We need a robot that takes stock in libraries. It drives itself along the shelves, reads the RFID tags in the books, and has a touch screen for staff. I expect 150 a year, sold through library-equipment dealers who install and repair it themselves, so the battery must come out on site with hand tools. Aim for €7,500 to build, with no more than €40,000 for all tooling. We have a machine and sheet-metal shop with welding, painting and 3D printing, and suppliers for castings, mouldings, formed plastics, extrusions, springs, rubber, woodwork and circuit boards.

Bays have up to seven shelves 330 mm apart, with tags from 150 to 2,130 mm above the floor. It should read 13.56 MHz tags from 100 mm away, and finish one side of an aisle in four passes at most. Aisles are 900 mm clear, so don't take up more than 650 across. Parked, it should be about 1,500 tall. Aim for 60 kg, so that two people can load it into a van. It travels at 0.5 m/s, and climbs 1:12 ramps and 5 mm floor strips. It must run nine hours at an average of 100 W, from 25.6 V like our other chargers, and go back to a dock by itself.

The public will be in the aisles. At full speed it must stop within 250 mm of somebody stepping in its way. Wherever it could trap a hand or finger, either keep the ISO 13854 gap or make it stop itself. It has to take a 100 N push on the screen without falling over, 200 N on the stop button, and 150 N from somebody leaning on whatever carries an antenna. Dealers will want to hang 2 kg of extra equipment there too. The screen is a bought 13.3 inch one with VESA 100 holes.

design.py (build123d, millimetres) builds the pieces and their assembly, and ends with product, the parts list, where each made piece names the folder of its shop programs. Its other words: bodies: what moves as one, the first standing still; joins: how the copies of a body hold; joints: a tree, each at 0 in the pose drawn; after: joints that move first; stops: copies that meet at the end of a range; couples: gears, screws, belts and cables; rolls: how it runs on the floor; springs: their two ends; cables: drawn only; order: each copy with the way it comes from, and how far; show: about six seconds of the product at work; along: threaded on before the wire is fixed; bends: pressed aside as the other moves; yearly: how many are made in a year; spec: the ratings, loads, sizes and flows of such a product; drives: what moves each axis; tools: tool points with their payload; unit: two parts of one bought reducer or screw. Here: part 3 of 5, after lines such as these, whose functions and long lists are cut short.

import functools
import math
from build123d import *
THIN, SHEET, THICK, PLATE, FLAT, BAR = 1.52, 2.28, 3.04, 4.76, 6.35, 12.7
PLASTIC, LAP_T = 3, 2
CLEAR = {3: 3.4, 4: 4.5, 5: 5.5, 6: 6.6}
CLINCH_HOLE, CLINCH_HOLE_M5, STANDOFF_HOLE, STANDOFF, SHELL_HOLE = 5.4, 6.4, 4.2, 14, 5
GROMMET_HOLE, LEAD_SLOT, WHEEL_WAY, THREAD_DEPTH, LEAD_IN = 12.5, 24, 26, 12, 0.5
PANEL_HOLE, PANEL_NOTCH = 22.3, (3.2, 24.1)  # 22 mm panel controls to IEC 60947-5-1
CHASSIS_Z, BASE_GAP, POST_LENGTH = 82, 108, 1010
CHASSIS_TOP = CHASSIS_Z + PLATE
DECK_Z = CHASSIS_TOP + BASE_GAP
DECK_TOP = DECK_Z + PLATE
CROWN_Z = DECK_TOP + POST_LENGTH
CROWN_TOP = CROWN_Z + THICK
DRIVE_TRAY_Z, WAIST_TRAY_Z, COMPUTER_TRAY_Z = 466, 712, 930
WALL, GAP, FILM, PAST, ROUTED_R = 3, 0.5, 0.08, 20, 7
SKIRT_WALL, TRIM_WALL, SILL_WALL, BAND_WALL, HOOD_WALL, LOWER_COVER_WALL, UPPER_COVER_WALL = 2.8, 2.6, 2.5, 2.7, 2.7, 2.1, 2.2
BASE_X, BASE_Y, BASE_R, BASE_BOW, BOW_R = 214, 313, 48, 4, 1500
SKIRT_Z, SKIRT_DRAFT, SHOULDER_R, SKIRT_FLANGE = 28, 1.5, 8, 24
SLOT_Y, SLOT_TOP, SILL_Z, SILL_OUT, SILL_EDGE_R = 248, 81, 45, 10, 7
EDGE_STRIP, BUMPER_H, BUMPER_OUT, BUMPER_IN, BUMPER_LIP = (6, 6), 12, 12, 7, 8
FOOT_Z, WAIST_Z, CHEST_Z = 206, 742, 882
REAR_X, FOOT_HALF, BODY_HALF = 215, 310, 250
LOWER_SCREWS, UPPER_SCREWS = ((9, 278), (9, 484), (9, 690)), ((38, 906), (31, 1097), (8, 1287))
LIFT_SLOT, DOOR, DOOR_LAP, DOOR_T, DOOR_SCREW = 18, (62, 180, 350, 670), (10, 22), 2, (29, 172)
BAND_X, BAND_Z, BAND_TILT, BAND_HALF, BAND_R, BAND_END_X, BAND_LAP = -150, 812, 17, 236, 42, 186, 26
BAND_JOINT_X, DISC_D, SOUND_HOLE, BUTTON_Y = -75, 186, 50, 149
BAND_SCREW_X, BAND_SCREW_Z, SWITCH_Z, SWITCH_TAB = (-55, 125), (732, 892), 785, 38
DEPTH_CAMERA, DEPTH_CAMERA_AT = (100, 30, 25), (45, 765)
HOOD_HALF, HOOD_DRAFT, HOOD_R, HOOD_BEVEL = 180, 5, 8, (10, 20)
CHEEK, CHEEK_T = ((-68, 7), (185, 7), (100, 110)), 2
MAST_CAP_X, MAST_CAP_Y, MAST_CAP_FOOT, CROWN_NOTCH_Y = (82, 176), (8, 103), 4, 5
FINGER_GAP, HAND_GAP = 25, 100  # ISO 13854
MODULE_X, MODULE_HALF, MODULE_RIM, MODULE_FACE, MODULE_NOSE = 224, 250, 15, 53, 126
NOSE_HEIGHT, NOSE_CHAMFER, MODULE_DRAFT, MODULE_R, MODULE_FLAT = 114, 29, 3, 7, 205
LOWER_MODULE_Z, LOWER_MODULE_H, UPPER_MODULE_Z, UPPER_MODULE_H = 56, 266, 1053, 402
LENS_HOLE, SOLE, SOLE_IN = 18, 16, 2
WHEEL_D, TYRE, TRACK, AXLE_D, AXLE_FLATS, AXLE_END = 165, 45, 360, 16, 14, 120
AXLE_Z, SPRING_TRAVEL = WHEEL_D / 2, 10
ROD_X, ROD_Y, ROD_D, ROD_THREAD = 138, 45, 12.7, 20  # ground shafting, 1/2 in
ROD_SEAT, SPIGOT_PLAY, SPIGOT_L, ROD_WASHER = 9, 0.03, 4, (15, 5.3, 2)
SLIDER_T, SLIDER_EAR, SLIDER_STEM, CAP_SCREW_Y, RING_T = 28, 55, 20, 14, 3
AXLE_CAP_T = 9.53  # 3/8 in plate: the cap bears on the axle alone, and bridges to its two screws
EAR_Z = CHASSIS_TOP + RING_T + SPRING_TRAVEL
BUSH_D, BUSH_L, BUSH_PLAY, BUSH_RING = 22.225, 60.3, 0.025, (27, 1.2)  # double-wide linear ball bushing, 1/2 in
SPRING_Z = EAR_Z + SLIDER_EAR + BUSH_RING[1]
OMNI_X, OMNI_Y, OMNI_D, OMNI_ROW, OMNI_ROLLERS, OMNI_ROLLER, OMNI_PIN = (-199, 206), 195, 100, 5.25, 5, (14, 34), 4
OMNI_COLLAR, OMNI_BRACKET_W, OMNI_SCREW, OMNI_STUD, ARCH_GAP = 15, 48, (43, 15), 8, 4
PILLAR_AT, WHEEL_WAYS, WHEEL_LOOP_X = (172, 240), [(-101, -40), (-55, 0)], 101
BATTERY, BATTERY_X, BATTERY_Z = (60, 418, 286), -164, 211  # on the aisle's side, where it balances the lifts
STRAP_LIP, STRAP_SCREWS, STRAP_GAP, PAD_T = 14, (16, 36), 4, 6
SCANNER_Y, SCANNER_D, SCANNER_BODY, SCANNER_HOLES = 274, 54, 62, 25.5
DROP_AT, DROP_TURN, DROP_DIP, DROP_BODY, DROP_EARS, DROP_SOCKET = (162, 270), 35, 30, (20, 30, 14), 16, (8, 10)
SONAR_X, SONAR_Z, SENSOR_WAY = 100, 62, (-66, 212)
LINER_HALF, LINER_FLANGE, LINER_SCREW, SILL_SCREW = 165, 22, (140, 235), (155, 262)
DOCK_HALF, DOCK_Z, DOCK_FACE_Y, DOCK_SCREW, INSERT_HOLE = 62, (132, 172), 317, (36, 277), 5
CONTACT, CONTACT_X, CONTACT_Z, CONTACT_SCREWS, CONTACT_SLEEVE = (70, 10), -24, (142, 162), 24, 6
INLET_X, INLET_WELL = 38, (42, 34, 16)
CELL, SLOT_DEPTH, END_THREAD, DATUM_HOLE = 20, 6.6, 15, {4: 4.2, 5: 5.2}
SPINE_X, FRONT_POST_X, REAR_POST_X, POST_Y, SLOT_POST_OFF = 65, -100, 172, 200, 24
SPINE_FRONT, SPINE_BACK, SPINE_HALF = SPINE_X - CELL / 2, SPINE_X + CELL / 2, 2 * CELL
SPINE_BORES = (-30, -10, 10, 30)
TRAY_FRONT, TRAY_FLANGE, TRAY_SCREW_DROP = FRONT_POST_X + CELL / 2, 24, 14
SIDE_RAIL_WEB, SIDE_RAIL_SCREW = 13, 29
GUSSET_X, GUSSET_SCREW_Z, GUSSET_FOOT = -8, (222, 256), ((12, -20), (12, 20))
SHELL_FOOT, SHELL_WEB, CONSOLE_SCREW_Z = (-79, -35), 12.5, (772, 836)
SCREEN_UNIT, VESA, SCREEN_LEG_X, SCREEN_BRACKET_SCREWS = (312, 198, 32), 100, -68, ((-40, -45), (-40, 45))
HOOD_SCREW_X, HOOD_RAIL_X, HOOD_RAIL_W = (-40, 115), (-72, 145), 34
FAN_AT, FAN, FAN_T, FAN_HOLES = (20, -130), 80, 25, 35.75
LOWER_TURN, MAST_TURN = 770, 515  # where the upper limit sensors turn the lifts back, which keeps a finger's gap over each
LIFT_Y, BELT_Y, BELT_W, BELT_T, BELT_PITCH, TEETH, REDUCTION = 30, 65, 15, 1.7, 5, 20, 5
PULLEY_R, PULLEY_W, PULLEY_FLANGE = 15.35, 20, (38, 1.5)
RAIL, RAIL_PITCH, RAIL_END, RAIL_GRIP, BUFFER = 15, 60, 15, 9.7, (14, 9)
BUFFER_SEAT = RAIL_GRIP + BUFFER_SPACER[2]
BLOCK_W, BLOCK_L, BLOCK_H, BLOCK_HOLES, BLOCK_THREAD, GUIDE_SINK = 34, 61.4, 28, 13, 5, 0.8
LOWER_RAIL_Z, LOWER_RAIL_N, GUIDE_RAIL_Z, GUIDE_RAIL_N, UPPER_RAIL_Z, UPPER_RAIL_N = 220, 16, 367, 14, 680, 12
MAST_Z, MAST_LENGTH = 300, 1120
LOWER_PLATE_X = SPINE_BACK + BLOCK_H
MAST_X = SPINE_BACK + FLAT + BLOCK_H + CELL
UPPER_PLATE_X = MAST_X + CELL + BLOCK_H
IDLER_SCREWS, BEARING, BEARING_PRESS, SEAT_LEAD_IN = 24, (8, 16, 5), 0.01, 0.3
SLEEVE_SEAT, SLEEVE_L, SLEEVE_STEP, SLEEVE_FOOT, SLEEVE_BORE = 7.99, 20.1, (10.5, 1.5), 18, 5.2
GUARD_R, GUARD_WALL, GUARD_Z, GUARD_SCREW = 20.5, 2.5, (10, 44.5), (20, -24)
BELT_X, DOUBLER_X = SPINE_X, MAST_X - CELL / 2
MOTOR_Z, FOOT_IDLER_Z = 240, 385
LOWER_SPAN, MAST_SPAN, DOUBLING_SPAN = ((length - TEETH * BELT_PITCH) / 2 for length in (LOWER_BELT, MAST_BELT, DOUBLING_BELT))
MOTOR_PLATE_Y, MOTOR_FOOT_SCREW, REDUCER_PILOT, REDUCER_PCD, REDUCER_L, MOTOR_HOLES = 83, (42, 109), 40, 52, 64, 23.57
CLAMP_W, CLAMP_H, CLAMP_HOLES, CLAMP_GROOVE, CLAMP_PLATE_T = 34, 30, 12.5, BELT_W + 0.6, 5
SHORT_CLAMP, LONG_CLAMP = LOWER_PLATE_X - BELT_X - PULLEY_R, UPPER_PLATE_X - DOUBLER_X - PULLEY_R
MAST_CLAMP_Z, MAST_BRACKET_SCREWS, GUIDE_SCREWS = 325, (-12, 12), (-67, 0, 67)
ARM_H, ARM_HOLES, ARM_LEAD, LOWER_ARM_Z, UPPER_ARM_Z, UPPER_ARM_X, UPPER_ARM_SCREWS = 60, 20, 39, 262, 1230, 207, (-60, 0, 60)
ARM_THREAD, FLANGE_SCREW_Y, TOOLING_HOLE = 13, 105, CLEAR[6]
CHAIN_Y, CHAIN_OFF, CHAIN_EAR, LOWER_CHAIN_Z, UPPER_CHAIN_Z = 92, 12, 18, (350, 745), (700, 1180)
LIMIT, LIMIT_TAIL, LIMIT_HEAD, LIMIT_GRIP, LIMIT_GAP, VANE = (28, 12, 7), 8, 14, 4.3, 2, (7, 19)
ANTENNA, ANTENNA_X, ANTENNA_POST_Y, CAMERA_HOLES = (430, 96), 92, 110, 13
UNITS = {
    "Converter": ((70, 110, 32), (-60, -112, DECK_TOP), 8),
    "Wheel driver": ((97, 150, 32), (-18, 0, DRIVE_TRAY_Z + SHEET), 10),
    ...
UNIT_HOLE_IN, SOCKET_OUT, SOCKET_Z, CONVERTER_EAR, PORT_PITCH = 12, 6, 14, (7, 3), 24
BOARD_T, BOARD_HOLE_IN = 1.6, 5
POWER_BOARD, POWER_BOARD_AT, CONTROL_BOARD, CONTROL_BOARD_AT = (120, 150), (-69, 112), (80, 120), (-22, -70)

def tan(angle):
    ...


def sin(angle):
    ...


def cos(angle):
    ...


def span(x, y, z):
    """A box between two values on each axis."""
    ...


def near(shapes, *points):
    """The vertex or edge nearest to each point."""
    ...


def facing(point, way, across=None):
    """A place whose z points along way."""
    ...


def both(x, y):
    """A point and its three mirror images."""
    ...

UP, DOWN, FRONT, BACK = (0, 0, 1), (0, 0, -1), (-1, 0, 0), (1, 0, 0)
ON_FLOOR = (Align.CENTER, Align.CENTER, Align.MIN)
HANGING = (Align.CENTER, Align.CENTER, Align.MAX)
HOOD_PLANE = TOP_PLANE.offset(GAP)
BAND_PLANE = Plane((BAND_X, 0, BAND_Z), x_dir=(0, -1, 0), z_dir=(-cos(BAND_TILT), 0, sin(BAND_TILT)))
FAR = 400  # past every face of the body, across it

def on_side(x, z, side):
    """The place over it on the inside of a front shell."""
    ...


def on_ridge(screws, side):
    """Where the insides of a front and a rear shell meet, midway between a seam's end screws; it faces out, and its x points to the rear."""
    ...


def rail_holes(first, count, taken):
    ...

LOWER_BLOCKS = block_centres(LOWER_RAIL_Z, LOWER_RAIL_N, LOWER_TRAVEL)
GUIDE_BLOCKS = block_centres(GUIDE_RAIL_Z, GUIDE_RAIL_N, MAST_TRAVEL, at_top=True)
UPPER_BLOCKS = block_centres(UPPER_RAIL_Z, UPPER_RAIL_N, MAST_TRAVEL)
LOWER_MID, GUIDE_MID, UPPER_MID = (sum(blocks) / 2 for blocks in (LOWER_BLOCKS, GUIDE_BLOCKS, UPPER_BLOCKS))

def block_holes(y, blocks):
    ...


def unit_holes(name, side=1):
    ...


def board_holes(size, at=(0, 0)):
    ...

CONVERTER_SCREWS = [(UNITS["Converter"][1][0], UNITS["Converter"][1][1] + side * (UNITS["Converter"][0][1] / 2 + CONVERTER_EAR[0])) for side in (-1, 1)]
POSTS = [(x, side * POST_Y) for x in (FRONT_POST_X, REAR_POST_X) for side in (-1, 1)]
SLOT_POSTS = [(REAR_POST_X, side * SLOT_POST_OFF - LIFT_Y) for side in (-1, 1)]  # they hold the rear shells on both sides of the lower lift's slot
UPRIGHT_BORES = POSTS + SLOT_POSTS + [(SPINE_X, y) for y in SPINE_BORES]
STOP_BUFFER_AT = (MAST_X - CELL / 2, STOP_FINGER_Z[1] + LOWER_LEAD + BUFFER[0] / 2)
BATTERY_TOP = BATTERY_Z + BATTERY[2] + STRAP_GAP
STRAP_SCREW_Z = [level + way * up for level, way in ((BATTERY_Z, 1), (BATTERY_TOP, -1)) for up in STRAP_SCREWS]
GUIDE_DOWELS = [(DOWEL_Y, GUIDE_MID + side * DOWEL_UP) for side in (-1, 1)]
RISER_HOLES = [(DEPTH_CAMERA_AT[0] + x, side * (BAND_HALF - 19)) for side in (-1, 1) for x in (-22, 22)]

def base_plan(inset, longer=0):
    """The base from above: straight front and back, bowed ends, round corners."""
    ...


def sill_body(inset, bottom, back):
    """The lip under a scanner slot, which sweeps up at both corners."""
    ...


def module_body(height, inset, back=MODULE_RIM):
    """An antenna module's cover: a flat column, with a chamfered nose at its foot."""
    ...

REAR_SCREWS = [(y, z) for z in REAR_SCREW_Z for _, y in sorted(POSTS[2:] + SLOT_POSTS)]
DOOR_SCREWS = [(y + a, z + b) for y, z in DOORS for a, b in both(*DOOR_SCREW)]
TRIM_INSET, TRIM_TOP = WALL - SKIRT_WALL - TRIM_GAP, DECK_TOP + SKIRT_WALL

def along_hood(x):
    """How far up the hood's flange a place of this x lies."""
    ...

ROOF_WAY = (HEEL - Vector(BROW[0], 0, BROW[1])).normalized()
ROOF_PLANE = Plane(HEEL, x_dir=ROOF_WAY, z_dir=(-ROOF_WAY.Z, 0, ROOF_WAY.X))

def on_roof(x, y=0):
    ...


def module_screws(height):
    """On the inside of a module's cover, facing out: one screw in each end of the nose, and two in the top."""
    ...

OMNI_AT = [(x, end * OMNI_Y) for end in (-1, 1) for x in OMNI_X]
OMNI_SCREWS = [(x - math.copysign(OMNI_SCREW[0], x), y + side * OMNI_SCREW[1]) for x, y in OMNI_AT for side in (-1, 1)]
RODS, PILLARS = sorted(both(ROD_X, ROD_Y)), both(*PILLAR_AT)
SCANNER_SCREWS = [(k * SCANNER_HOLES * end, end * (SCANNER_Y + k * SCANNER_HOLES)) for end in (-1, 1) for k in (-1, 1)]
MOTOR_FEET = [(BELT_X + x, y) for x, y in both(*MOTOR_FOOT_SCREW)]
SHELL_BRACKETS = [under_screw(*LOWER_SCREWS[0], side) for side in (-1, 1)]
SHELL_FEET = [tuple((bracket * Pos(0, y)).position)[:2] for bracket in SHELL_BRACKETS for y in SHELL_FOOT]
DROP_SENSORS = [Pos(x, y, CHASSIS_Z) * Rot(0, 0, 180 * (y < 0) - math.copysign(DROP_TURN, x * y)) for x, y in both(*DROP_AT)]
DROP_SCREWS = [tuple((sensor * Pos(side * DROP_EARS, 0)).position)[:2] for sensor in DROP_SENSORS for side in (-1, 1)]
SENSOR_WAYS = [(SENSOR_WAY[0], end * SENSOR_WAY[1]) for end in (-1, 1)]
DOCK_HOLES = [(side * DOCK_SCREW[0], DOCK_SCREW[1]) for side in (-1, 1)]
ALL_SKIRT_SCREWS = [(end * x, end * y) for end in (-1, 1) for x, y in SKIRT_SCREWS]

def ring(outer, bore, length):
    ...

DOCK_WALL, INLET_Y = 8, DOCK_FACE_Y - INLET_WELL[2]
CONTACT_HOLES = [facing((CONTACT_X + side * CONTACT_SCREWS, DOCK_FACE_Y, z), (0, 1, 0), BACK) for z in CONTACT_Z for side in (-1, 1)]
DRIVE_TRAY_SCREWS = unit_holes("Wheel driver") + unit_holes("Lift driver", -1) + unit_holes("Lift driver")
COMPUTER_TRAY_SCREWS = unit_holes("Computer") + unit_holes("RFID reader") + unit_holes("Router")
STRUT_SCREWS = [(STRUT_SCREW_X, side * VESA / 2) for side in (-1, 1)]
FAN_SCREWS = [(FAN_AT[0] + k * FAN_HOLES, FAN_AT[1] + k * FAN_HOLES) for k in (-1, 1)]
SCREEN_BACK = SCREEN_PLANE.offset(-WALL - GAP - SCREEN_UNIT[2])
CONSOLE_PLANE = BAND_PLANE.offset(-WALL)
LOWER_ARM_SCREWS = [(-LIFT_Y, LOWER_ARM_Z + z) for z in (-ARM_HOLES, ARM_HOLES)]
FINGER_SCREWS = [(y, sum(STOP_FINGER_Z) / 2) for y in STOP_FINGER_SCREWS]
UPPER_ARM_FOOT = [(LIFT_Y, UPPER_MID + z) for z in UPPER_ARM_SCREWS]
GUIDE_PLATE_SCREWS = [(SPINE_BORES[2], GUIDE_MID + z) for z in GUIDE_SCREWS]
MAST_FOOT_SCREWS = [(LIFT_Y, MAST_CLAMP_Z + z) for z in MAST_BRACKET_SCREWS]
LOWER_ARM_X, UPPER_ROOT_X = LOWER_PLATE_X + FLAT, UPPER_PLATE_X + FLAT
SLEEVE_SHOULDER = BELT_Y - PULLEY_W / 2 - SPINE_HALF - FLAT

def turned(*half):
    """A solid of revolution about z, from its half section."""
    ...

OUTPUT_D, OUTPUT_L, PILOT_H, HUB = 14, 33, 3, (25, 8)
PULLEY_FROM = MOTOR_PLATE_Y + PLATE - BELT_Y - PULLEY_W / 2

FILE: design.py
def toothed_wheel():
    rim, lip = PULLEY_FLANGE[0] / 2, PULLEY_FLANGE[1]
    with BuildPart() as pulley:
        with BuildSketch():
            Circle(PULLEY_R)
            with PolarLocations(PULLEY_R - 0.65, TEETH, 180 / TEETH):
                Circle(1.55, mode=Mode.SUBTRACT)
        extrude(amount=PULLEY_W)
        with Locations((0, 0, 0), (0, 0, PULLEY_W - lip)):
            Cylinder(rim, lip, align=ON_FLOOR)
    return pulley.part


def idler():
    with BuildPart() as pulley:
        add(toothed_wheel())
        Hole(7)
        with Locations((0, 0, 0), (0, 0, PULLEY_W)):
            Cylinder((BEARING[1] - BEARING_PRESS) / 2, 2 * BEARING[2], mode=Mode.SUBTRACT)  # M7 seats for two 688 bearings
    return pulley.part


def drive_pulley():
    with BuildPart() as pulley:
        add(toothed_wheel())
        Cylinder(HUB[0] / 2, HUB[1], align=HANGING)
        Hole(OUTPUT_D / 2 + 0.01)
        add(span((-2.51, 2.51), (0, 9.3), (-HUB[1], PULLEY_W)), mode=Mode.SUBTRACT)
        with Locations(facing((HUB[0] / 2, 0, -HUB[1] / 2), BACK)):
            Hole(2, 7)
    return pulley.part


HUB_SCREW = facing((7.5, 3, -52), (0, 1, 0))


def reducer_housing():
    with BuildPart() as housing:
        Cylinder(30, REDUCER_L - 20, align=HANGING)
        Cylinder(REDUCER_PILOT / 2, PILOT_H, align=ON_FLOOR)
        with BuildSketch(Plane.XY.offset(-REDUCER_L)):
            RectangleRounded(60, 60, 5)
        extrude(amount=20)
        add(turned((0, PILOT_H), (8.55, PILOT_H), (8.55, -12), (22.1, -12), (22.1, -38.1), (12.1, -38.1), (12.1, -60), (19.1, -60), (19.1, -REDUCER_L), (0, -REDUCER_L)), mode=Mode.SUBTRACT)
        with PolarLocations(REDUCER_PCD / 2, 4, 45):
            Hole(2.5, 10)
        with Locations([(x, y, -REDUCER_L) for x, y in both(MOTOR_HOLES, MOTOR_HOLES)]):
            Hole(2, 10)
        with Locations(HUB_SCREW):
            Cylinder(3.5, 30, align=ON_FLOOR, mode=Mode.SUBTRACT)
    return housing.part


def reducer_output():
    with BuildPart() as output:
        add(turned((0, OUTPUT_L), (OUTPUT_D / 2 - 0.5, OUTPUT_L), (OUTPUT_D / 2, OUTPUT_L - 0.5), (OUTPUT_D / 2, PULLEY_FROM - HUB[1]), (8.5, PULLEY_FROM - HUB[1]), (8.5, -12.1), (22, -12.1), (22, -30), (0, -30)))
        add(span((-2.5, 2.5), (0, 9), (8, OUTPUT_L - 3)))  # key 5 x 5
    return output.part


def reducer_input():
    """The sun gear's shaft, with its slit hub for the motor."""
    with BuildPart() as hub:
        add(turned((0, -30.2), (16, -30.2), (16, -38), (12, -38), (12, -59), (4, -59), (4, -42), (0, -42)))
        add(span((0, 13), (-0.5, 0.5), (-59, -44)), mode=Mode.SUBTRACT)
        with Locations(HUB_SCREW):
            Hole(1.5, 12)
            Hole(CLEAR[3] / 2, 3)
            Cylinder(3, 12, align=ON_FLOOR, mode=Mode.SUBTRACT)
    return hub.part


MOTOR_L, MOTOR_PLUG = 118, 96


def motor_stator():
    with BuildPart() as motor:
        with BuildSketch():
            RectangleRounded(57, 57, 4)
            with Locations(both(MOTOR_HOLES, MOTOR_HOLES)):
                Circle(CLEAR[4] / 2, mode=Mode.SUBTRACT)  # NEMA 23 flange
        extrude(amount=-5)
        add(turned((0, 1.6), (19.05, 1.6), (19.05, 0), (28, 0), (28, -70), (26.5, -70), (26.5, -73), (28, -73), (28, -104), (24, -104), (24, -MOTOR_L), (0, -MOTOR_L)))  # winding, brake, encoder
        add(span((-9, 9), (20, 34), (-MOTOR_PLUG - 8, -MOTOR_PLUG + 8)))
        add(turned((0, 1.6), (4.05, 1.6), (4.05, -10), (14.4, -10), (14.4, -64), (4.05, -64), (4.05, -110), (0, -110)), mode=Mode.SUBTRACT)
    return motor.part


def motor_rotor():
    return turned((0, 21), (4, 21), (4, -10.1), (14, -10.1), (14, -63.9), (4, -63.9), (4, -109), (0, -109))


AXLE_IN, AXLE_SHOULDER = AXLE_END - TRACK / 2, ROD_X + SLIDER_T / 2 - TRACK / 2


def hub_stator():
    with BuildPart() as stator:
        add(turned((0, AXLE_IN), (AXLE_D / 2, AXLE_IN), (AXLE_D / 2, AXLE_SHOULDER), (11, AXLE_SHOULDER), (11, -14.9), (20, -14.9), (20, -13), (52, -13), (52, 13), (20, 13), (20, 14.9), (8.5, 14.9), (8.5, 19), (0, 19)))
        for side in (-1, 1):
            add(span((side * AXLE_FLATS / 2, side * AXLE_D), (-AXLE_D, AXLE_D), (AXLE_IN, AXLE_SHOULDER)), mode=Mode.SUBTRACT)
    return stator.part


def hub_rotor():
    edge = TYRE / 2
    return turned((11.05, -edge), (24, -edge), (30, 3 - edge), (58, 3 - edge), (60, -edge), (65, -edge), (65, edge), (60, edge), (58, edge - 3), (30, edge - 3), (24, edge), (0, edge),
                  (0, 19.5), (8.55, 19.5), (8.55, 15), (53, 15), (53, -15), (11.05, -15))


def tyre():
    with BuildPart() as tread:
        add(ring(WHEEL_D, 130, TYRE).translate((0, 0, -TYRE / 2)))
        fillet(tread.edges().filter_by(GeomType.CIRCLE).group_by(SortBy.RADIUS)[-1], 8)
    return tread.part


def ball_bushing():
    """Its retaining ring lies on the slider, and seats the spring."""
    bore, outer, (rim, thick) = ROD_D / 2 + 0.02, (BUSH_D - BUSH_PLAY) / 2, BUSH_RING
    low, high = -SLIDER_EAR, BUSH_L - SLIDER_EAR
    return turned((bore, low), (outer - LEAD_IN, low), (outer, low + LEAD_IN), (outer, 0), (rim / 2, 0), (rim / 2, thick), (outer, thick), (outer, high), (bore, high))


OMNI_PIN_R, OMNI_HUB = (OMNI_D - OMNI_ROLLER[0]) / 2, (68, 18, 12)
ROLLER_SEATS = [Rot(0, 0, k * 180 / OMNI_ROLLERS) * Pos(OMNI_PIN_R, 0, OMNI_ROW * (-1) ** k) * Rot(90, 0, 0) for k in range(2 * OMNI_ROLLERS)]


def omni_axle():
    half, journal = OMNI_HUB[1] / 2 + 0.04, OMNI_HUB[2] / 2 - 0.04
    return turned((0, -OMNI_COLLAR - 16), (OMNI_STUD / 2, -OMNI_COLLAR - 16), (OMNI_STUD / 2, -OMNI_COLLAR), (9, -OMNI_COLLAR), (9, -half), (journal, -half), (journal, half), (9, half), (9, half + 2), (0, half + 2))


def omni_hub():
    """Two stars, half a pitch apart, whose arms hold the rollers' pins."""
    core, wide, bore = OMNI_HUB
    with BuildPart() as hub:
        Cylinder(core / 2, wide)
        for row, side in enumerate((1, -1)):
            with BuildSketch(Plane.XY.offset(side * OMNI_ROW)):
                Circle(OMNI_D / 2 - 1.5)
                with PolarLocations(OMNI_PIN_R, OMNI_ROLLERS, row * 180 / OMNI_ROLLERS):
                    Rectangle(OMNI_ROLLER[0] + 2, OMNI_ROLLER[1] + 0.2, mode=Mode.SUBTRACT)
            extrude(amount=3, both=True)
        with Locations(ROLLER_SEATS):
            Cylinder(OMNI_PIN / 2, OMNI_ROLLER[1] + 1)
        Hole(bore / 2)
    return hub.part


def omni_roller():
    """A barrel whose outline is the wheel's circle."""
    half, bore = OMNI_ROLLER[1] / 2, OMNI_PIN / 2 + 0.04
    end = math.sqrt((OMNI_D / 2) ** 2 - half ** 2) - OMNI_PIN_R
    with BuildPart() as roller:
        with BuildSketch(Plane.XZ):
            with BuildLine():
                ThreePointArc((end, -half), (OMNI_ROLLER[0] / 2, 0), (end, half))
                Polyline((end, half), (bore, half), (bore, -half), (end, -half))
            make_face()
        revolve(axis=Axis.Z)
    return roller.part


def bumper():
    """A switching edge under the sill's rim; its lip is bonded inside the sill."""
    with BuildPart() as edge:
        add(sill_body(WALL, SKIRT_Z - PAST, SLOT_Y - PAST) & span((-FAR, FAR), (0, FAR), (SKIRT_Z, SKIRT_Z + BUMPER_LIP)))
        with BuildSketch(Plane.XY.offset(SKIRT_Z)):
            add(base_plan(-SILL_OUT / 2 - BUMPER_OUT, SILL_OUT / 2))
        extrude(amount=-BUMPER_H)
        fillet(edge.faces().sort_by(Axis.Z)[0].edges(), 4)
        with BuildSketch():
            add(base_plan(BUMPER_IN - SILL_OUT / 2, SILL_OUT / 2))
        extrude(amount=SILL_Z, mode=Mode.SUBTRACT)
        split(bisect_by=Plane.XZ.offset(-SLOT_Y - 1), keep=Keep.BOTTOM)
    return edge.part


def foot_switch():
    """A soft switching sole under all of a module: the lower one comes down near the floor, and the upper one past the shoulder's rim. Its heel lies flush with the module's back."""
    shoulder, toe, half, heel = MODULE_NOSE - NOSE_CHAMFER, MODULE_NOSE - SOLE_IN, MODULE_HALF - SOLE_IN, WALL + GAP
    ball, end = (shoulder - MODULE_RIM) * tan(MODULE_DRAFT) - SOLE, half - (MODULE_NOSE - MODULE_RIM) * tan(MODULE_DRAFT)
    with BuildPart() as sole:
        with BuildSketch(Plane.XZ) as side:
            Polygon((0, -SOLE), (shoulder, ball), (toe, ball + toe - shoulder), (toe, NOSE_HEIGHT / 2), (MODULE_RIM, NOSE_HEIGHT / 2), (MODULE_RIM, heel), (0, heel), align=None)
            fillet(near(side.vertices(), (shoulder, ball), (toe, 0)), MODULE_R)
        extrude(amount=FAR, both=True)
        with BuildSketch() as plan:
            Polygon((0, -MODULE_FLAT), (MODULE_RIM, -half), (MODULE_NOSE, -end), (MODULE_NOSE, end), (MODULE_RIM, half), (0, MODULE_FLAT), align=None)
            fillet(plan.vertices().group_by(Axis.X)[-1], MODULE_R + SOLE_IN)
        extrude(amount=FAR, both=True, mode=Mode.INTERSECT)
        add(module_body(LOWER_MODULE_H, WALL - LOWER_COVER_WALL), mode=Mode.SUBTRACT)
    return sole.part


def bump_stop():
    high = DECK_Z - SPRING_TRAVEL - EAR_Z - SLIDER_EAR
    return turned((0, -10), (3, -10), (3, 0), (10, 0), (10, high - 3), (8, high), (0, high))


BATTERY_PLUG = (0, BATTERY[1] / 2 + SOCKET_OUT, 120)


def battery():
    with BuildPart() as pack:
        Box(*BATTERY, align=ON_FLOOR)
        fillet(pack.edges(), 4)
        with Locations(BATTERY_PLUG):
            Box(24, 2 * SOCKET_OUT, 12, align=(Align.CENTER, Align.MAX, Align.CENTER))
    return pack.part


def foam_strip():
    return span((-12.5, 12.5), (20 - BATTERY[1] / 2, BATTERY[1] / 2 - 20), (-PAD_T, 0))


SCANNER_PLUGS = [(-SCANNER_BODY / 2 - SOCKET_OUT, y, 18) for y in (-20, -6)]  # Ethernet, and the field outputs


def laser_scanner():
    """Hangs head down through the chassis, and scans just over the sill."""
    foot = SILL_Z + 2 - CHASSIS_TOP
    with BuildPart() as scanner:
        with BuildSketch():
            RectangleRounded(SCANNER_BODY, SCANNER_BODY, 4)
        extrude(amount=36)
        add(turned((0, 0), (0, foot), (SCANNER_D / 2 - 5, foot), (SCANNER_D / 2 - 3, foot + 2), (SCANNER_D / 2, -8), (SCANNER_D / 2, 0)))
        with Locations([facing(plug, FRONT) for plug in SCANNER_PLUGS]):
            Cylinder(6, SOCKET_OUT, align=HANGING)
        with Locations([(k * SCANNER_HOLES, k * SCANNER_HOLES) for k in (-1, 1)]):
            Hole(1.5, 8)
    return scanner.part

def drop_sensor():
    """Hangs in a corner of the scanner slot, with its socket up through the chassis, and looks over the sill at the floor 189 ahead of an omni wheel and outside its track."""
    wide, long, high = DROP_BODY
    with BuildPart() as sensor:
        with BuildSketch(Plane.YZ):
            Polygon((-long / 2, 0), (-long / 2, -high), (long / 2 - (high - 2) * tan(DROP_DIP), -high), (long / 2, -2), (long / 2, 0), align=None)
        extrude(amount=wide / 2, both=True)
        Cylinder(DROP_SOCKET[0] / 2, DROP_SOCKET[1], align=ON_FLOOR)
        Box(2 * DROP_EARS + 10, 12, 3, align=HANGING)
        with Locations((-DROP_EARS, 0), (DROP_EARS, 0)):
            Hole(CLEAR[3] / 2)
    return sensor.part


def sonar():
    return turned((0, -16), (8, -16), (8, 0), (10, 0), (10, 2), (0, 2))


CONTROL_DEEP = 38


def panel_control(*head):
    """A 22 mm switch: threaded barrel behind the panel, and its head in front."""
    return turned((0, -CONTROL_DEEP), (9.5, -CONTROL_DEEP), (9.5, -18), (11, -18), (11, 0), *head)


def rotary_switch(collar, grip):
    """A lug on its barrel sits in the panel's notch; grip: the handle, or the key's bow, on a collar of this height."""
    with BuildPart() as switch:
        add(panel_control((14, 0), (14, 3), (11, 3), (11, collar), (0, collar)))
        add(span((0, PANEL_NOTCH[1] - PANEL_HOLE / 2 - 0.2), (-1.5, 1.5), (-5, 0)))
        with BuildSketch(Plane.XY.offset(collar)):
            SlotOverall(*grip[:2])
        extrude(amount=grip[2])
    return switch.part


def speaker():
    return turned((0, -24), (17, -24), (17, -14), (27, -4), (33, -3), (33, 0), (25, 0), (8, -9), (0, -7))


def socket_y(name, k):
    (_, wide, _), _, count = UNITS[name]
    return (k - (count - 1) / 2) * (wide - 8) / count


def case(name):
    """A cased unit with cooling ribs on top and a row of sockets in front."""
    (long, wide, high), _, count = UNITS[name]
    with BuildPart() as box:
        with BuildSketch():
            RectangleRounded(long, wide, 4)
        extrude(amount=high)
        with Locations((0, 0, high)):
            with GridLocations(1, 12, 1, int(wide / 12) - 1):
                Box(long, 7, 6, align=HANGING, mode=Mode.SUBTRACT)
        with Locations([(-long / 2, socket_y(name, k), SOCKET_Z) for k in range(count)]):
            Box(2 * SOCKET_OUT, min(14, (wide - 8) / count - 3), 11)
    return box.part


def unit(name):
    """Screwed on from under its tray."""
    x, y, _ = UNITS[name][1]
    with BuildPart() as box:
        add(case(name))
        with Locations([(a - x, b - y) for a, b in unit_holes(name)]):
            Hole(2, 9)
    return box.part


def port(k):
    """A socket on the computer's top, in two rows."""
    return (k % 2 - 0.5) * (PORT_PITCH - 4), (k // 2 - 2) * PORT_PITCH, UNITS["Computer"][0][2] + SOCKET_OUT


def computer():
    """Stands on its edge with its sockets upward, where the plugs have room."""
    (long, wide, high), (x, y, _), count = UNITS["Computer"]
    with BuildPart() as box:
        with BuildSketch():
            RectangleRounded(long, wide, 4)
        extrude(amount=high)
        with Locations([port(k) for k in range(count)]):
            Box(8, 16, SOCKET_OUT, align=HANGING)
        with Locations([(a - x, b - y) for a, b in unit_holes("Computer")]):
            Hole(2, 9)
    return box.part


def converter():
    """Screwed on from above, through two ears."""
    reach = UNITS["Converter"][0][1] / 2 + CONVERTER_EAR[0]
    with BuildPart() as box:
        add(case("Converter"))
        Box(30, 2 * reach + 12, CONVERTER_EAR[1], align=ON_FLOOR)
        with Locations((0, -reach), (0, reach)):
            Hole(CLEAR[4] / 2)
    return box.part


def depth_camera():
    long, high, deep = DEPTH_CAMERA
    with BuildPart() as camera:
        with BuildSketch(Plane.XZ):
            RectangleRounded(long, high, 7)
        extrude(amount=deep)
        with Locations([facing((x, 0, 3), (0, 1, 0)) for x in (-28, 28)]):
            Hole(4, 1)
        with Locations([(x - DEPTH_CAMERA_AT[0], y - BAND_HALF, -high / 2) for x, y in RISER_HOLES[2:]]):
            Hole(2, 10)
    return camera.part


def touch_screen():
    wide, high, deep = SCREEN_UNIT
    with BuildPart() as screen:
        with BuildSketch():
            RectangleRounded(190, 140, 8)
        extrude(amount=deep - 12)
        with BuildSketch(Plane.XY.offset(deep - 12)):
            RectangleRounded(wide, high, 6)
        extrude(amount=12)
        with Locations(both(VESA / 2, VESA / 2)):
            Hole(2, 9)
    return screen.part


def fan():
    with BuildPart() as frame:
        with BuildSketch():
            RectangleRounded(FAN, FAN, 4)
            Circle(FAN / 2 - 2, mode=Mode.SUBTRACT)
            Circle(15)
            with PolarLocations(FAN / 4 + 5, 7):
                Rectangle(FAN / 2 - 11, 2, rotation=20)
            with Locations(both(FAN_HOLES, FAN_HOLES)):
                Circle(2.2, mode=Mode.SUBTRACT)
        extrude(amount=FAN_T)
    return frame.part


def shelf_camera():
    with BuildPart() as camera:
        Box(34, 34, 18, align=ON_FLOOR)
        Cylinder(7, MODULE_NOSE - ANTENNA_X - 1, align=HANGING)
        with Locations((-CAMERA_HOLES, 0), (CAMERA_HOLES, 0)):
            Hole(1.5, 8)
    return camera.part


def limit_sensor():
    with BuildPart() as sensor:
        add(span((-LIMIT_TAIL, LIMIT[0] - LIMIT_TAIL), (-LIMIT[1] / 2, LIMIT[1] / 2), (0, LIMIT[2])))
        with Locations((0, 0, LIMIT[2])):
            CounterBoreHole(1.6, 3.2, LIMIT[2] - LIMIT_GRIP)
    return sensor.part


def chain_end():
    """The end link of a cable chain, with its ear; x runs along the chain, and the ear's hole is at the origin."""
    with BuildPart() as end:
        add(span((-CHAIN_EAR - 8, -CHAIN_EAR + 8), (-9, 9), (0, CHAIN_OFF + 9)))
        add(span((-CHAIN_EAR, 6), (-7, 7), (0, 2.5)))
        Hole(CLEAR[4] / 2)
    return end.part


REAR_STANDOFF, STANDOFF_STUD = REAR_X - WALL - REAR_POST_X - CELL / 2, 10


def rear_standoff():
    with BuildPart() as standoff:
        with BuildSketch():
            RegularPolygon(4, 6, major_radius=False)
        extrude(amount=REAR_STANDOFF)
        Cylinder(2, STANDOFF_STUD, align=HANGING)
        with Locations((0, 0, REAR_STANDOFF)):
            Hole(2, 10)
    return standoff.part


def grommet(plate, hole, longer=0):
    """A round one, or an oblong one that is so much longer."""
    def outline(d):
        return SlotOverall(d + longer, d) if longer else Circle(d / 2)

    with BuildPart() as rubber:
        for z, high, d in ((-1.5, 1.5, hole + 4), (0, plate, hole), (plate, 1.5, hole + 4)):
            with BuildSketch(Plane.XY.offset(z)):
                outline(d)
            extrude(amount=high)
        with BuildSketch():
            outline(hole - 3)
        extrude(amount=plate + 2, both=True, mode=Mode.SUBTRACT)
    return rubber.part


BRUSH_T, BRUSH_W = 3, 8


def roof_brush(length, reach, back=(BRUSH_W, BRUSH_T)):
    """Its bristles reach along -y from its back."""
    with BuildPart() as strip:
        Box(length, *back, align=(Align.CENTER, Align.MIN, Align.CENTER))
        Box(length, reach, 1, align=(Align.CENTER, Align.MAX, Align.CENTER))
    return strip.part


def brush(length, arm_at=None):
    """The bristles of a pair meet in the middle of the slot."""
    with BuildPart() as strip:
        Box(length, BRUSH_W, BRUSH_T, align=(Align.CENTER, Align.MIN, Align.CENTER))
        Box(length, LIFT_SLOT / 2 - GAP, 1, align=(Align.CENTER, Align.MAX, Align.CENTER))
        if arm_at is not None:
            with Locations((arm_at - ARM_H / 2 - 2, -LIFT_SLOT / 2)):
                Box(ARM_H / 2 + ARM_LEAD + 8, BAR + 2 * GAP, BRUSH_T, align=(Align.MIN, Align.CENTER, Align.CENTER), mode=Mode.SUBTRACT)
    return strip.part


# ---------------------------------------------------------------- where each copy stands


def over(points, z, way=UP):
    return [facing((x, y, z), way) for x, y in points]


def at_x(x, points, way):
    """Places on an upright face across x; their own x points up."""
    return [facing((x, y, z), way, UP) for y, z in points]


def at_y(x, y, z):
    """A place on an upright face that looks away from the robot's middle along y."""
    return facing((x, y, z), (0, math.copysign(1, y), 0), UP)


def lifted(places, by):
    return [place * Pos(0, 0, by) for place in places]


def behind(places, by):
    """The same places on the far face of a sheet, looking the other way."""
    return [place * Pos(0, 0, -by) * Rot(180, 0, 0) for place in places]


HERE, ENDS, SIDES = [Location()], [Rot(0, 0, 180), Location()], (-1, 1)
TRAYS = (DRIVE_TRAY_Z, WAIST_TRAY_Z, COMPUTER_TRAY_Z)
OMNIS = [facing((x, y, OMNI_D / 2), (math.copysign(1, x), 0, 0), DOWN) for x, y in OMNI_AT]
ROD_ENDS = over(RODS, CHASSIS_Z, DOWN) + over(RODS, DECK_TOP)
STRAPS = [Pos(BATTERY_X, 0, BATTERY_Z), Pos(BATTERY_X, 0, BATTERY_TOP) * Rot(180, 0, 0)]
STRAP_HOLES = [at_y(FRONT_POST_X, side * (POST_Y + CELL / 2), z) for z in STRAP_SCREW_Z for side in SIDES]
STOP_BUFFER = facing((STOP_BUFFER_AT[0], LIFT_Y - CELL / 2, STOP_BUFFER_AT[1]), (0, -1, 0), UP)
HUBS = [facing((side * TRACK / 2, 0, AXLE_Z), (side, 0, 0), (0, 1, 0)) for side in SIDES]
CAP_Z = AXLE_Z - AXLE_D / 2 - AXLE_CAP_T
SONARS = [facing((x, y, SONAR_Z), (0, math.copysign(1, y), 0), UP) for x, y in both(SONAR_X, SLOT_Y - 1)]
INLET = facing((INLET_X, INLET_Y, sum(DOCK_Z) / 2), (0, 1, 0), UP)
SWITCHES = [at_y(x, BAND_HALF, SWITCH_Z) for x in BAND_SCREW_X]
BUTTONS = [BAND_PLANE.location * Pos(x, 0, BAND_WALL + FILM - WALL) for x in (BUTTON_Y, -BUTTON_Y)]
TRAY_HOLES = [place for z in TRAYS for place in at_x(TRAY_FRONT, [(side * POST_Y, z - TRAY_SCREW_DROP) for side in SIDES], BACK) + at_x(SPINE_FRONT, [(side * SPINE_BORES[-1], z - TRAY_SCREW_DROP) for side in SIDES], FRONT)]
GUSSET_HOLES = [at_y(SPINE_X, side * SPINE_HALF, z) for side in SIDES for z in GUSSET_SCREW_Z]
CONSOLE_HOLES = [facing((FRONT_POST_X, side * (POST_Y - CELL / 2), z), (0, -side, 0), UP) for side in SIDES for z in CONSOLE_SCREW_Z]
MAST_FRONT, MAST_BACK = MAST_X - CELL, MAST_X + CELL
RAILS = ((SPINE_BACK, -LIFT_Y, BACK, LOWER_RAIL_Z, LOWER_RAIL_N), (MAST_FRONT, LIFT_Y, FRONT, GUIDE_RAIL_Z, GUIDE_RAIL_N), (MAST_BACK, LIFT_Y, BACK, UPPER_RAIL_Z, UPPER_RAIL_N))
RAIL_MIDDLES = [at_x(x, [(y, first + count * RAIL_PITCH / 2)], way) for x, y, way, first, count in RAILS]
RAIL_ENDS = [place for x, y, way, first, count in RAILS for place in at_x(x, [(y, z) for z in rail_holes(first, count, (0, count))], way)]
RAIL_FIXINGS = [place for (x, y, way, first, count), taken in zip(RAILS, (range(3, 16, 2), range(1, 12, 2), range(3, 12, 2))) for place in at_x(x, [(y, z) for z in rail_holes(first, count, taken)], way)]
IDLER_SEATS = [facing((x, side * SPINE_HALF, z), (0, side, 0), BACK) for x, side, z in ((SPINE_X, -1, MOTOR_Z + LOWER_SPAN), (SPINE_X, 1, MOTOR_Z + MAST_SPAN), (DOUBLER_X, 1, FOOT_IDLER_Z), (DOUBLER_X, 1, FOOT_IDLER_Z + DOUBLING_SPAN))]
GUARD_HOLE = IDLER_SEATS[3] * Pos(*GUARD_SCREW) * Rot(0, 0, 90)
IDLER_HOLES = [seat * Pos(0, y) * Rot(0, 0, 90) for seat in IDLER_SEATS for y in (-IDLER_SCREWS, IDLER_SCREWS)]
IDLERS = [seat * Pos(0, 0, FLAT + SLEEVE_SHOULDER) for seat in IDLER_SEATS]
IDLER_BEARINGS = [idler * Pos(0, 0, z) for idler in IDLERS for z in (0, PULLEY_W - BEARING[2])]
REDUCERS = [facing((BELT_X, side * (MOTOR_PLATE_Y + PLATE), MOTOR_Z), (0, -side, 0), (side, 0, 0)) for side in SIDES]
MOTORS = lifted(REDUCERS, -REDUCER_L)
CLAMPS = [facing((x, side * BELT_Y, z), way, (0, 1, 0)) for x, side, z, way in ((BELT_X + PULLEY_R, -1, LOWER_MID, FRONT), (BELT_X + PULLEY_R, 1, MAST_CLAMP_Z, FRONT), (DOUBLER_X - PULLEY_R, 1, GUIDE_MID, BACK), (DOUBLER_X + PULLEY_R, 1, UPPER_MID, FRONT))]
CLAMP_HOLE_PLACES = [clamp * Pos(x, 0) for clamp in CLAMPS for x in (-CLAMP_HOLES, CLAMP_HOLES)]
GUIDE_PLATE_HOLES, MAST_FOOT_HOLES = at_x(SPINE_BACK, GUIDE_PLATE_SCREWS, BACK), at_x(MAST_FRONT, MAST_FOOT_SCREWS, FRONT)
# Each sensor's head points out of the travel, and is set to trip 1 past its end
LIMITS = [facing((SPINE_X, side * SPINE_HALF, clamp + side * sum(VANE) / 2 + way * ((VANE[1] - VANE[0]) / 2 + 1 - LIMIT_HEAD) + travel * (way > 0)), (0, side, 0), (0, 0, way))
          for side, clamp, travel in ((-1, LOWER_MID, LOWER_TURN), (1, MAST_CLAMP_Z, MAST_TURN)) for way in (-1, 1)]
SIDE_RAILS = [Pos(0, 0, 2 * UPPER_SCREWS[1][1]) * Rot(180, 0, 0), Location()]
SIDE_RAIL_HOLES = [rail * at_y(x, POST_Y + CELL / 2, UPPER_SCREWS[1][1] - SIDE_RAIL_SCREW) for rail in SIDE_RAILS for x in (FRONT_POST_X, REAR_POST_X)]
VESA_HOLES = [SCREEN_BACK.location * Pos(x, y) for x, y in both(VESA / 2, VESA / 2)]
DOOR_HOLES = at_x(REAR_X - WALL, DOOR_SCREWS, BACK)
CHAIN_ENDS = [*[facing((REAR_POST_X, side * (POST_Y - CELL / 2), z + CHAIN_EAR), (0, -side, 0), UP) for side, z in zip(SIDES, (LOWER_CHAIN_Z[1], UPPER_CHAIN_Z[1]))],
              *at_x(LOWER_PLATE_X + FLAT, [(-CHAIN_Y, LOWER_CHAIN_Z[0] + CHAIN_EAR)], BACK), *at_x(UPPER_PLATE_X, [(CHAIN_Y, UPPER_CHAIN_Z[0] + CHAIN_EAR)], FRONT)]
REAR_HOLES = at_x(REAR_POST_X + CELL / 2, REAR_SCREWS, BACK)
SIDE_HOLES = [on_side(x, z, side) for x, z in LOWER_SCREWS + UPPER_SCREWS for side in SIDES]
BAND_SIDES = [Plane.XZ.offset(y).location * Pos(0, BAND_Z) for y in (BAND_HALF - PLASTIC, -BAND_HALF)]
BAND_HOLES = [at_y(x, side * (BAND_HALF - PLASTIC), z) for z in BAND_SCREW_Z for side in SIDES for x in BAND_SCREW_X]
HOOD_HOLES = [HOOD_PLANE.location * Pos(along_hood(x), side * POST_Y) for side in SIDES for x in HOOD_SCREW_X]
SILL_HOLES = over(both(*SILL_SCREW), SILL_Z - WALL)
MODULES = [Pos(MODULE_X, 0, z) for z in (LOWER_MODULE_Z, UPPER_MODULE_Z)]
COVER_HOLES = [module * hole for module, high in zip(MODULES, (LOWER_MODULE_H, UPPER_MODULE_H)) for hole in module_screws(high)]
ANTENNAS = [module * facing((ANTENNA_X + BOARD_T, 0, NOSE_HEIGHT / 2), FRONT, (0, 1, 0)) for module in MODULES]
ANTENNA_FEET = [module * facing((THIN, side * ANTENNA_POST_Y, NOSE_HEIGHT / 2), BACK) for module in MODULES for side in SIDES]
ARM_TIPS = [facing((MODULE_X + THIN, y, z), BACK, (0, 1, 0)) for y, z in ((-LIFT_Y, LOWER_ARM_Z), (LIFT_Y, UPPER_ARM_Z))]
STANDOFFS = over(board_holes(POWER_BOARD, POWER_BOARD_AT), DECK_Z) + over(board_holes(CONTROL_BOARD, CONTROL_BOARD_AT), WAIST_TRAY_Z)
LONG_BRUSH, MIDDLE_BRUSH, SHORT_BRUSH = 530, 370, 230
LONG_BRUSH_Z, MIDDLE_BRUSH_Z, SHORT_BRUSH_Z = WAIST_Z - 4 - LONG_BRUSH / 2, WAIST_Z + 5 + MIDDLE_BRUSH / 2, UPPER_ARM_Z - ARM_H / 2 - 10 + SHORT_BRUSH / 2


def brushes(y, z):
    return [facing((REAR_X - WALL - BRUSH_T / 2, y + side * LIFT_SLOT / 2, z), (-side, 0, 0), UP) for side in SIDES]


def under_roof(x, y, turn):
    return Plane(on_roof(x, y), x_dir=ROOF_WAY, z_dir=ROOF_PLANE.z_dir).location * Pos(0, 0, -WALL - BRUSH_T / 2) * Rot(0, 0, turn)


# Round the mast's cap: length and reach of the bristles
FRONT_BRUSH, SIDE_BRUSH, REAR_BRUSH, REAR_BRUSH_Z = (145, 27), (95, FINGER_GAP - GAP), (90, 19), 1426

AT = {
    # base
    "Chassis": [Pos(0, 0, CHASSIS_Z)], "Deck": [Pos(0, 0, DECK_Z)],
    "Omni bracket": [Pos(x, y) * ENDS[x > 0] for x, y in OMNI_AT], "Omni screw": over(OMNI_SCREWS, CHASSIS_Z - PLATE, DOWN), "Omni nut": behind(OMNIS, OMNI_COLLAR + PLATE),
    "Omni axle": OMNIS, "Omni hub": OMNIS, "Omni roller": [wheel * seat for wheel in OMNIS for seat in ROLLER_SEATS],
    "Guide rod": over(RODS, CHASSIS_TOP), "Rod washer": ROD_ENDS, "Rod screw": lifted(ROD_ENDS, ROD_WASHER[2]), "Rebound ring": over(RODS, CHASSIS_TOP),
    "Deck pillar": over(PILLARS, CHASSIS_TOP), "Pillar screw": over(PILLARS, CHASSIS_Z, DOWN) + over(PILLARS, DECK_TOP),
    "Wheel slider": [Pos(side * ROD_X, 0, AXLE_Z) for side in SIDES],
    "Slider bush": over(RODS, EAR_Z + SLIDER_EAR), "Wheel spring": over(RODS, SPRING_Z),
    "Bump stop": [Pos(side * ROD_X, 0, EAR_Z + SLIDER_EAR) for side in SIDES],
    "Axle cap": [Pos(side * ROD_X, 0, CAP_Z) for side in SIDES], "Axle screw": over(sorted(both(ROD_X, CAP_SCREW_Y)), CAP_Z, DOWN),
    "Hub stator": HUBS, "Hub rotor": HUBS, "Tyre": HUBS,
    "Battery": STRAPS[:1], "Battery strap": STRAPS, "Strap screw": lifted(STRAP_HOLES, THIN), "Foam strip": [Pos(BATTERY_X, 0, BATTERY_TOP)],
    "Clinch nut M5": over(list(GUSSET_FOOT) + MOTOR_FEET, DECK_Z, DOWN), "Deck grommet": over(WHEEL_WAYS, DECK_Z),
    "Laser scanner": [end * Pos(0, SCANNER_Y, CHASSIS_TOP) for end in ENDS], "Scanner screw": over(SCANNER_SCREWS, CHASSIS_Z, DOWN),
    "Chassis grommet": over(SENSOR_WAYS, CHASSIS_Z), "Drop sensor": DROP_SENSORS, "Drop sensor screw": over(DROP_SCREWS, CHASSIS_Z - 3, DOWN),
    "Ultrasonic sensor": SONARS, "Sensor nut": behind(SONARS, SHEET),
    "Slot liner": ENDS, "Scanner sill": ENDS, "Liner screw": over(both(*LINER_SCREW), CHASSIS_Z - SHEET, DOWN), "Sill screw": lifted(SILL_HOLES, SILL_WALL),
    "Charging block": HERE, "Charging contact": [facing((CONTACT_X, DOCK_FACE_Y, z), (0, 1, 0), BACK) for z in CONTACT_Z],
    "Contact screw": lifted(CONTACT_HOLES, THICK), "Contact sleeve": behind(CONTACT_HOLES, 0), "Contact washer": behind(CONTACT_HOLES, DOCK_WALL),
    "Contact nut": behind(CONTACT_HOLES, DOCK_WALL + 0.5),
    "Block insert": over(DOCK_HOLES, DECK_Z), "Charging block screw": over(DOCK_HOLES, DECK_TOP), "Charge socket": [INLET],
    "Panel nut": behind([INLET], DOCK_WALL) + behind(BUTTONS, FILM + BAND_WALL + SHEET) + behind(SWITCHES, PLASTIC + SHEET),
    "Skirt": ENDS[:1], "Dock skirt": HERE, "Trim band": ENDS, "Skirt screw": over(ALL_SKIRT_SCREWS, TRIM_TOP + TRIM_WALL),
    **{name: [Pos(side * (BASE_X + 2), 0, SKIRT_Z - EDGE_STRIP[1]) * end for end in ENDS] for name, side in zip(("Edge strip", "Short edge strip"), SIDES)}, "Bumper": ENDS,
    # tower
    "Post": [Pos(x, y, DECK_TOP) for x, y in POSTS + SLOT_POSTS], "Spine": [Pos(SPINE_X, 0, DECK_TOP)], "Crown plate": HERE,
    "Post screw": over(UPRIGHT_BORES, DECK_Z, DOWN) + over(POSTS, CROWN_TOP + SHEET) + over(UPRIGHT_BORES[4:], CROWN_TOP),
    "Spine gusset": [Pos(0, 0, DECK_TOP)], "Drive tray": HERE, "Waist tray": HERE, "Computer tray": HERE, "Console bracket": [CONSOLE_PLANE.location],
    "Frame screw": lifted(GUSSET_HOLES, SHEET), "Tray screw": lifted(TRAY_HOLES + CONSOLE_HOLES + SIDE_RAIL_HOLES, SHEET), "Side rail": SIDE_RAILS,
    "T-nut M5": GUSSET_HOLES + TRAY_HOLES + CONSOLE_HOLES + GUIDE_PLATE_HOLES + IDLER_HOLES + MAST_FOOT_HOLES + SIDE_RAIL_HOLES + STRAP_HOLES,
    "T-nut M4": CHAIN_ENDS[:2] + REAR_HOLES + [GUARD_HOLE, STOP_BUFFER], "T-nut M3": LIMITS,
    "Gusset screw": over(GUSSET_FOOT, DECK_TOP + SHEET), "Foot screw": over(MOTOR_FEET, DECK_TOP + PLATE),
    "Shell bracket": SHELL_BRACKETS, "Bracket screw": over(SHELL_FEET, DECK_TOP + SHEET) + over(CONVERTER_SCREWS, DECK_TOP + CONVERTER_EAR[1]),
    "Clinch nut": behind(SIDE_HOLES[:10], LAP_T + SHEET) + behind(SIDE_HOLES[10:], LAP_T + THICK) + behind(BAND_HOLES + HOOD_HOLES, SHEET) + over(list(SCREEN_BRACKET_SCREWS) + STRUT_SCREWS, CROWN_TOP + SHEET)
    + over(FAN_SCREWS, CROWN_Z, DOWN) + behind(SILL_HOLES, SHEET) + behind(COVER_HOLES, THIN),
    "Rear standoff": REAR_HOLES,
    "Hood rail": [Pos(0, side * POST_Y) for side in SIDES], "Screen bracket": HERE, "Touch screen": [SCREEN_BACK.location],
    "Screen strut": [Pos(0, y) for _, y in STRUT_SCREWS], "Strut screw": behind(VESA_HOLES[2:], 2 * SHEET),
    "Screen screw": behind(VESA_HOLES[:2], SHEET) + over(list(SCREEN_BRACKET_SCREWS) + STRUT_SCREWS, CROWN_Z, DOWN),
    "Fan": [Pos(*FAN_AT, CROWN_TOP)], "Fan screw": over(FAN_SCREWS, CROWN_TOP + FAN_T),
    **{name: [Pos(*place)] for name, (_, place, _) in UNITS.items()},
    "Lift driver": [Pos(UNITS["Lift driver"][1][0], side * UNITS["Lift driver"][1][1], UNITS["Lift driver"][1][2]) for side in SIDES],
    "Unit screw": over(DRIVE_TRAY_SCREWS, DRIVE_TRAY_Z, DOWN) + over(unit_holes("Safety relay"), WAIST_TRAY_Z, DOWN) + over(COMPUTER_TRAY_SCREWS, COMPUTER_TRAY_Z, DOWN),
    "Power board": [Pos(*POWER_BOARD_AT, DECK_Z + STANDOFF)], "Control board": [Pos(*CONTROL_BOARD_AT, WAIST_TRAY_Z + STANDOFF)],
    "Board standoff": STANDOFFS, "Board screw": lifted(STANDOFFS, STANDOFF + BOARD_T),
    "Camera riser": [Pos(DEPTH_CAMERA_AT[0], y, WAIST_TRAY_Z + SHEET) for _, y in RISER_HOLES[::2]],
    "Depth camera": [Pos(DEPTH_CAMERA_AT[0], 0, DEPTH_CAMERA_AT[1]) * end * Pos(0, BAND_HALF) for end in ENDS], "Riser screw": over(RISER_HOLES, WAIST_TRAY_Z, DOWN),
    "Speaker": [CONSOLE_PLANE.offset(-SHEET).location], "Stop button": BUTTONS[:1], "Power button": BUTTONS[1:], "Main switch": SWITCHES[:1], "Release switch": SWITCHES[1:],
    # lifts
    "Lower rail": RAIL_MIDDLES[0], "Mast rail": RAIL_MIDDLES[1], "Upper rail": RAIL_MIDDLES[2],
    "Lower nut bar": RAIL_MIDDLES[0], "Mast nut bar": RAIL_MIDDLES[1], "Upper nut bar": RAIL_MIDDLES[2],
    "Rail screw": lifted(RAIL_FIXINGS, RAIL_GRIP), "Buffer spacer": lifted(RAIL_ENDS, RAIL_GRIP),
    "Rail buffer": lifted(RAIL_ENDS, BUFFER_SEAT) + [STOP_BUFFER], "Buffer screw": lifted(RAIL_ENDS, BUFFER_SEAT + BUFFER[1]),
    "Stop screw": lifted([STOP_BUFFER], BUFFER[1]), "Stop finger": [Pos(LOWER_ARM_X, 0)], "Dowel": at_x(SPINE_BACK + FLAT, GUIDE_DOWELS, FRONT),
    "Lower block": at_x(SPINE_BACK, [(-LIFT_Y, z) for z in LOWER_BLOCKS], BACK), "Mast block": at_x(MAST_FRONT, [(LIFT_Y, z) for z in GUIDE_BLOCKS], FRONT),
    "Upper block": at_x(MAST_BACK, [(LIFT_Y, z) for z in UPPER_BLOCKS], BACK),
    "Lower carriage": [Pos(LOWER_PLATE_X, 0)], "Guide plate": [Pos(SPINE_BACK, 0)], "Upper carriage": [Pos(UPPER_PLATE_X, 0)], "Mast foot": [Pos(MAST_FRONT - FLAT, 0)],
    "Carriage screw": at_x(LOWER_PLATE_X + FLAT, block_holes(-LIFT_Y, LOWER_BLOCKS), BACK) + at_x(UPPER_PLATE_X + FLAT, block_holes(LIFT_Y, UPPER_BLOCKS), BACK),
    "Guide screw": at_x(SPINE_BACK + GUIDE_SINK, block_holes(LIFT_Y, GUIDE_BLOCKS), FRONT),
    "Plate screw": lifted(GUIDE_PLATE_HOLES + IDLER_HOLES + MAST_FOOT_HOLES, FLAT) + over([(MAST_X + side * CELL / 2, LIFT_Y) for side in SIDES], MAST_Z + MAST_LENGTH + MAST_CAP_FOOT),
    "Mast": [Pos(MAST_X, LIFT_Y, MAST_Z) * Rot(0, 0, 90)], "Mast cap": [Pos(MAST_X, LIFT_Y, MAST_Z + MAST_LENGTH)],
    "Lower arm": [Pos(0, -LIFT_Y)], "Upper arm": [Pos(0, LIFT_Y)],
    "Arm screw": at_x(LOWER_PLATE_X, LOWER_ARM_SCREWS, FRONT) + at_x(UPPER_PLATE_X, UPPER_ARM_FOOT, FRONT) + at_x(LOWER_PLATE_X, FINGER_SCREWS, FRONT),
    "Motor plate": [Pos(BELT_X, 0, DECK_TOP) * end * Pos(0, MOTOR_PLATE_Y) for end in ENDS],
    "Reducer housing": REDUCERS, "Reducer output": REDUCERS, "Reducer input": REDUCERS, "Hub screw": [place * HUB_SCREW for place in REDUCERS], "Lift stator": MOTORS, "Lift rotor": MOTORS,
    "Reducer screw": [place * Pos(x, y, PLATE) for place in REDUCERS for x, y in both(REDUCER_PCD / 2 * cos(45), REDUCER_PCD / 2 * sin(45))],
    "Motor screw": behind([place * Pos(x, y) for place in MOTORS for x, y in both(MOTOR_HOLES, MOTOR_HOLES)], 5),
    "Drive pulley": lifted(REDUCERS, PULLEY_FROM), "Pulley screw": [place * facing((OUTPUT_D / 2 + 5, 0, PULLEY_FROM - HUB[1] / 2), BACK) for place in REDUCERS],
    "Idler bracket": IDLER_SEATS, "Idler sleeve": IDLERS, "Idler": IDLERS, "Bearing inner ring": IDLER_BEARINGS, "Bearing outer ring": IDLER_BEARINGS,

    "Idler washer": lifted(IDLERS, SLEEVE_L), "Idler screw": lifted(IDLERS, SLEEVE_L + 1), "Idler guard": IDLER_SEATS[3:], "Guard screw": lifted([GUARD_HOLE], GUARD_Z[1]),
    "Lower belt": [Pos(BELT_X, -BELT_Y, MOTOR_Z)], "Mast belt": [Pos(BELT_X, BELT_Y, MOTOR_Z)], "Doubling belt": [Pos(DOUBLER_X, BELT_Y, FOOT_IDLER_Z)],
    "Short clamp block": CLAMPS[:3], "Long clamp block": CLAMPS[3:], "Clamp plate": CLAMPS,
    "Limit flag": [clamp * Pos(0, 0, CLAMP_PLATE_T) * end for clamp, end in zip(CLAMPS, ENDS[::-1])],
    "Flag screw": behind(CLAMP_HOLE_PLACES[:4], SHORT_CLAMP + FLAT), "Flag nut": lifted(CLAMP_HOLE_PLACES[:4], CLAMP_PLATE_T + THIN),
    "Short clamp screw": behind(CLAMP_HOLE_PLACES[4:6], SHORT_CLAMP + FLAT), "Long clamp screw": behind(CLAMP_HOLE_PLACES[6:], LONG_CLAMP + FLAT),
    "Limit sensor": LIMITS, "Limit screw": lifted(LIMITS, LIMIT_GRIP), "Chain end": CHAIN_ENDS, "Chain screw": lifted(CHAIN_ENDS, 2.5),
    # antenna modules
    "Lower module back": MODULES[:1], "Upper module back": MODULES[1:], "Lower module cover": MODULES[:1], "Upper module cover": MODULES[1:],
    "Module grommet": [tip * Pos(0, ARM_LEAD, -THIN) for tip in ARM_TIPS], "Module flange": ARM_TIPS, "Module screw": [tip * Pos(0, y, PLATE) for tip in ARM_TIPS for y in (-ARM_HOLES, ARM_HOLES)],
    "Flange screw": behind([tip * Pos(x, y) for tip in ARM_TIPS for x, y in both(FLANGE_SCREW_Y, ARM_HOLES)], THIN),
    "Antenna post": ANTENNA_FEET, "Antenna board": ANTENNAS, "Shelf camera": lifted(ANTENNAS, BOARD_T),
    "Antenna screw": behind(ANTENNA_FEET, THIN) + lifted(ANTENNA_FEET, ANTENNA_X - THIN + BOARD_T),
    "Camera screw": behind([board * Pos(side * CAMERA_HOLES, 0) for board in ANTENNAS for side in SIDES], 0),
    "Cover screw": lifted(COVER_HOLES[:4], LOWER_COVER_WALL) + lifted(COVER_HOLES[4:], UPPER_COVER_WALL), "Foot switch": [MODULES[0], *lifted(MODULES[1:], LOWER_COVER_WALL - UPPER_COVER_WALL)],
    # skin
    "Lower front shell": HERE, "Near rear shell": HERE, "Far rear shell": HERE, "Upper front shell": HERE, "Upper rear shell": HERE, "Band front": HERE, "Hood": [HOOD_PLANE.location],
    "Band side": BAND_SIDES[:1], "Switch panel": BAND_SIDES[1:], "Band screw": lifted(BAND_HOLES, PLASTIC),
    "Lower seam strip": [on_ridge(LOWER_SCREWS, side) for side in SIDES], "Upper seam strip": [on_ridge(UPPER_SCREWS, side) for side in SIDES],
    "Cheek panel": [HOOD_PLANE.location * Pos(0, side * HOOD_HALF) * Rot(90 + side * HOOD_DRAFT, 0, 0) * Pos(0, 0, side * (WALL - HOOD_WALL) - CHEEK_T * (side > 0)) for side in SIDES],
